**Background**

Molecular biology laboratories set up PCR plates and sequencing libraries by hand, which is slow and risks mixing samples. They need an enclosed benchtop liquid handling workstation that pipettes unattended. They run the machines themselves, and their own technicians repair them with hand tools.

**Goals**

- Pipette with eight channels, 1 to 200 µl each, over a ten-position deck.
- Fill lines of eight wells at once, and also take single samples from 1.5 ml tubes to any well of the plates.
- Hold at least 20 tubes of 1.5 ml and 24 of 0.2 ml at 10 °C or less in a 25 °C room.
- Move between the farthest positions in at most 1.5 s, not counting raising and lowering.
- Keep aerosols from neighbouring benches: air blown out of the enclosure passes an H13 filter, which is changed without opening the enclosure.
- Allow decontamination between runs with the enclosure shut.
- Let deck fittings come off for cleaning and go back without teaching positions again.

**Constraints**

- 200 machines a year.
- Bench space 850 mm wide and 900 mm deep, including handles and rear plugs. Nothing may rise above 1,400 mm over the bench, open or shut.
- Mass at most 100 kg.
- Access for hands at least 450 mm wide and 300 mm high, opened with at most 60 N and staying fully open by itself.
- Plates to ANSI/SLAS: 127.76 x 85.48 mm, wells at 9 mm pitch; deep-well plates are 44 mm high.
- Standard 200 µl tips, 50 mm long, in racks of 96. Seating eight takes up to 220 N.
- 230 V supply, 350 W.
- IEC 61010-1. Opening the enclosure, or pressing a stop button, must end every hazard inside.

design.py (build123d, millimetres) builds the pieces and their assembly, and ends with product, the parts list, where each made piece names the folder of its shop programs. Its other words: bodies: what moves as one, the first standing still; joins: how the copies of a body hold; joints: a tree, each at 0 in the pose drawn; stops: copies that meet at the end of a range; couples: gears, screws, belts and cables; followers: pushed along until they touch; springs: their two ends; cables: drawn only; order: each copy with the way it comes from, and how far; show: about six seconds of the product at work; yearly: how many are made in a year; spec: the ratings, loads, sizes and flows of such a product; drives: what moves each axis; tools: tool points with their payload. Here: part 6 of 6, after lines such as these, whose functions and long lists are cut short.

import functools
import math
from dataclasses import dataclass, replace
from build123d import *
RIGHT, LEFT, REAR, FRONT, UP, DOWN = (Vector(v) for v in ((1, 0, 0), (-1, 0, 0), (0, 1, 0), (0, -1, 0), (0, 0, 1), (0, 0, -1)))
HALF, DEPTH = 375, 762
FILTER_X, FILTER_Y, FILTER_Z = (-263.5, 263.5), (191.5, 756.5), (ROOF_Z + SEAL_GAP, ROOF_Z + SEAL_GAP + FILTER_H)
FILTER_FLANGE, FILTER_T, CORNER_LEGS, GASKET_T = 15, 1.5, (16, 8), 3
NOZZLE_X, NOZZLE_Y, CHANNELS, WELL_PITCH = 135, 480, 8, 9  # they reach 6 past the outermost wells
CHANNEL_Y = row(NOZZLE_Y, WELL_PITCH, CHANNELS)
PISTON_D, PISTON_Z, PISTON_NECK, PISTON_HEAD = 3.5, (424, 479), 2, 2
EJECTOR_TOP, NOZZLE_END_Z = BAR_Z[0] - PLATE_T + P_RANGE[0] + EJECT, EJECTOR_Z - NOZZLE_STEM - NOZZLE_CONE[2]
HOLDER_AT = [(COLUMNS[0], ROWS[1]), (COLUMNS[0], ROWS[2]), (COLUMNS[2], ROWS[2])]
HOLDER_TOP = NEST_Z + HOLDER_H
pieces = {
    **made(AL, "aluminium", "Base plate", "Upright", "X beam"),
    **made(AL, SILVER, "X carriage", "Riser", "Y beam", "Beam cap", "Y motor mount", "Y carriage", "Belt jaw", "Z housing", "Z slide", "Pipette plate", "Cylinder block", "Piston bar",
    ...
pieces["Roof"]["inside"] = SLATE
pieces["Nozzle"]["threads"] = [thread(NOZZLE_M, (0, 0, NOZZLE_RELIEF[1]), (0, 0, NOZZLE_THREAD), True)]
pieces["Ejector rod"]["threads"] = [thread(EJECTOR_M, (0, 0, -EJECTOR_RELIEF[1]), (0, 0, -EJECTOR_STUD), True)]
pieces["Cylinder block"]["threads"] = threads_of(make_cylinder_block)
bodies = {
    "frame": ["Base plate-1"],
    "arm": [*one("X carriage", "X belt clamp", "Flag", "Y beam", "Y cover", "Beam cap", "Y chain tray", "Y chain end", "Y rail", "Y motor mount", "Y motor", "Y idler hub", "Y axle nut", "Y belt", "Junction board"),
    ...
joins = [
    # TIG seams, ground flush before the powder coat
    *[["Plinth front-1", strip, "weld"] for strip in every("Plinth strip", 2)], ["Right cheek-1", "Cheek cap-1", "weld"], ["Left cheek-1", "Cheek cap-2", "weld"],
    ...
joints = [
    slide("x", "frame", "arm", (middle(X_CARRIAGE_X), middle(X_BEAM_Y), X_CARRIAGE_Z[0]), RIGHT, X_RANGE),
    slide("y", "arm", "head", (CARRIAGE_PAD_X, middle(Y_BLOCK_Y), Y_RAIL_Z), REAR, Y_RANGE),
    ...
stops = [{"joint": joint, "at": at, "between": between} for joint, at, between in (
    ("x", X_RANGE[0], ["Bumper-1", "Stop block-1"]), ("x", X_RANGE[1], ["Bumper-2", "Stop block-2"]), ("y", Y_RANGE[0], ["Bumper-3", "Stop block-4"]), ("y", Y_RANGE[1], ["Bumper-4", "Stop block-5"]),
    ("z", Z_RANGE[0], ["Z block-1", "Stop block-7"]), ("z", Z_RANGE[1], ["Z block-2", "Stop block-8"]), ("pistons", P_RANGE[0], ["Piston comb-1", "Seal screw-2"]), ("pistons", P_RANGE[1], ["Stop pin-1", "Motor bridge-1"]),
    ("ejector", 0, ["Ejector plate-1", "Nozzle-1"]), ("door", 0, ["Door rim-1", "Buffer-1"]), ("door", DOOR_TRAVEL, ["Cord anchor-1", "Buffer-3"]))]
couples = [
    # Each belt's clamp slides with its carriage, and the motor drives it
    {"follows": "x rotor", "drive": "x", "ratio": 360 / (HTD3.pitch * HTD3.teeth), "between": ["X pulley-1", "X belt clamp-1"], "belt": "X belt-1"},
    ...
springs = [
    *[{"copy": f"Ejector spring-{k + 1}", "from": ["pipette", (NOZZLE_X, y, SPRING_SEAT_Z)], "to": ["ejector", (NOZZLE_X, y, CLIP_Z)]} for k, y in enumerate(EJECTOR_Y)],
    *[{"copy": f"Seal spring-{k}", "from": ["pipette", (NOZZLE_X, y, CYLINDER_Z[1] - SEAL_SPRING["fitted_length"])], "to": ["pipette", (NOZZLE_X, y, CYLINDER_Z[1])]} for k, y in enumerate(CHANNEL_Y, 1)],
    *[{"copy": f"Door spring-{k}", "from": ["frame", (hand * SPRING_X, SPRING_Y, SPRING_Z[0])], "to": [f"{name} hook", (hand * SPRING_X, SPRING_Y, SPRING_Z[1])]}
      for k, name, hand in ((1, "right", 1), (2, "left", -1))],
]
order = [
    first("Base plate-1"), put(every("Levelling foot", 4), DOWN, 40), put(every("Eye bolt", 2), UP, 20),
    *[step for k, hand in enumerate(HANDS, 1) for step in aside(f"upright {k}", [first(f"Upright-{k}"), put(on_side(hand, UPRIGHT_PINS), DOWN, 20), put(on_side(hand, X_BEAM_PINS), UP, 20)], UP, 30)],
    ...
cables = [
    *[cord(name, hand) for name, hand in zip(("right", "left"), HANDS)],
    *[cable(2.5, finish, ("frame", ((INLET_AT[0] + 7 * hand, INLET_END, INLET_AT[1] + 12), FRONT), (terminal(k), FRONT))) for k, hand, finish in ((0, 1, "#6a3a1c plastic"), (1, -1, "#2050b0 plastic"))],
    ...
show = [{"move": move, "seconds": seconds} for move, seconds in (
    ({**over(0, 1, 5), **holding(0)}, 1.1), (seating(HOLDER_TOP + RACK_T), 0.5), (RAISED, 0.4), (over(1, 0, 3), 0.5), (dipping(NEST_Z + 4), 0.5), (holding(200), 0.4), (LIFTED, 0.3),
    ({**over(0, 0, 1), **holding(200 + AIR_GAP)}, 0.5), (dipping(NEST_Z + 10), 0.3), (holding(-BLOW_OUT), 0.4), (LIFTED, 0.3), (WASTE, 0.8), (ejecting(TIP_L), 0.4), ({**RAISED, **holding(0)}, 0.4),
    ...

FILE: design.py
product = {
    "name": "Automated liquid handling workstation",
    "yearly": 200,
    "pieces": pieces, "bodies": bodies, "joins": joins, "joints": joints, "stops": stops, "couples": couples, "springs": springs, "cables": cables, "order": order, "show": show,
    "followers": [{"joint": "ejector", "between": ["Ejector rod-1", "Piston comb-1"], "toward": 1},
                  *[{"joint": f"{name} ball", "between": [f"Detent ball-{k}", f"Door stile-{k}"], "toward": 1} for k, name in enumerate(("right", "left"), 1)]],
    # Running torques: X 0.8 N m on 72 mm a turn, Y 0.29 on 40, pistons 0.1 on a screw of 45 % efficiency, Z 0.29 on one of 50 %.
    # Z seats tips with that force at up to 50 mm/s, and has half of it at full speed
    "drives": [{"joint": "x", "by": ["X motor-1", "X motor shaft-1"], "rated": 70, "peak": 110, "speed": 400},
               {"joint": "y", "by": ["Y motor-1", "Y motor shaft-1"], "rated": 45, "peak": 70, "speed": 350},
               {"joint": "z", "by": ["Z motor-1", "Z motor shaft-1"], "rated": 220, "peak": 315, "speed": 100},
               {"joint": "pistons", "by": ["Piston motor-1", "Piston lead screw-1"], "rated": 130, "peak": 180, "speed": 25}],
    "tools": [{"on": "Nozzle-4", "at": (NOZZLE_X, NOZZLE_Y, NOZZLE_END_Z), "payload_kg": 0.05}],
    "spec": {"size": [2 * HALF, None, round(FILTER_Z[1] + GASKET_T)], "grams": 85000, "volts": 230, "watts": 350,
             "loads": [{"on": "Rack grid-1", "newtons": 220, "way": DOWN, "at": (*HOLDER_AT[0], HOLDER_TOP)}],
             "flows": [{"of": "air", "bar": 0.2, "in": (NOZZLE_X, y, NOZZLE_END_Z + 1), "out": (NOZZLE_X, y, PISTON_Z[0] - 2), "bore": 1.5} for y in CHANNEL_Y[::CHANNELS - 1]]},
}
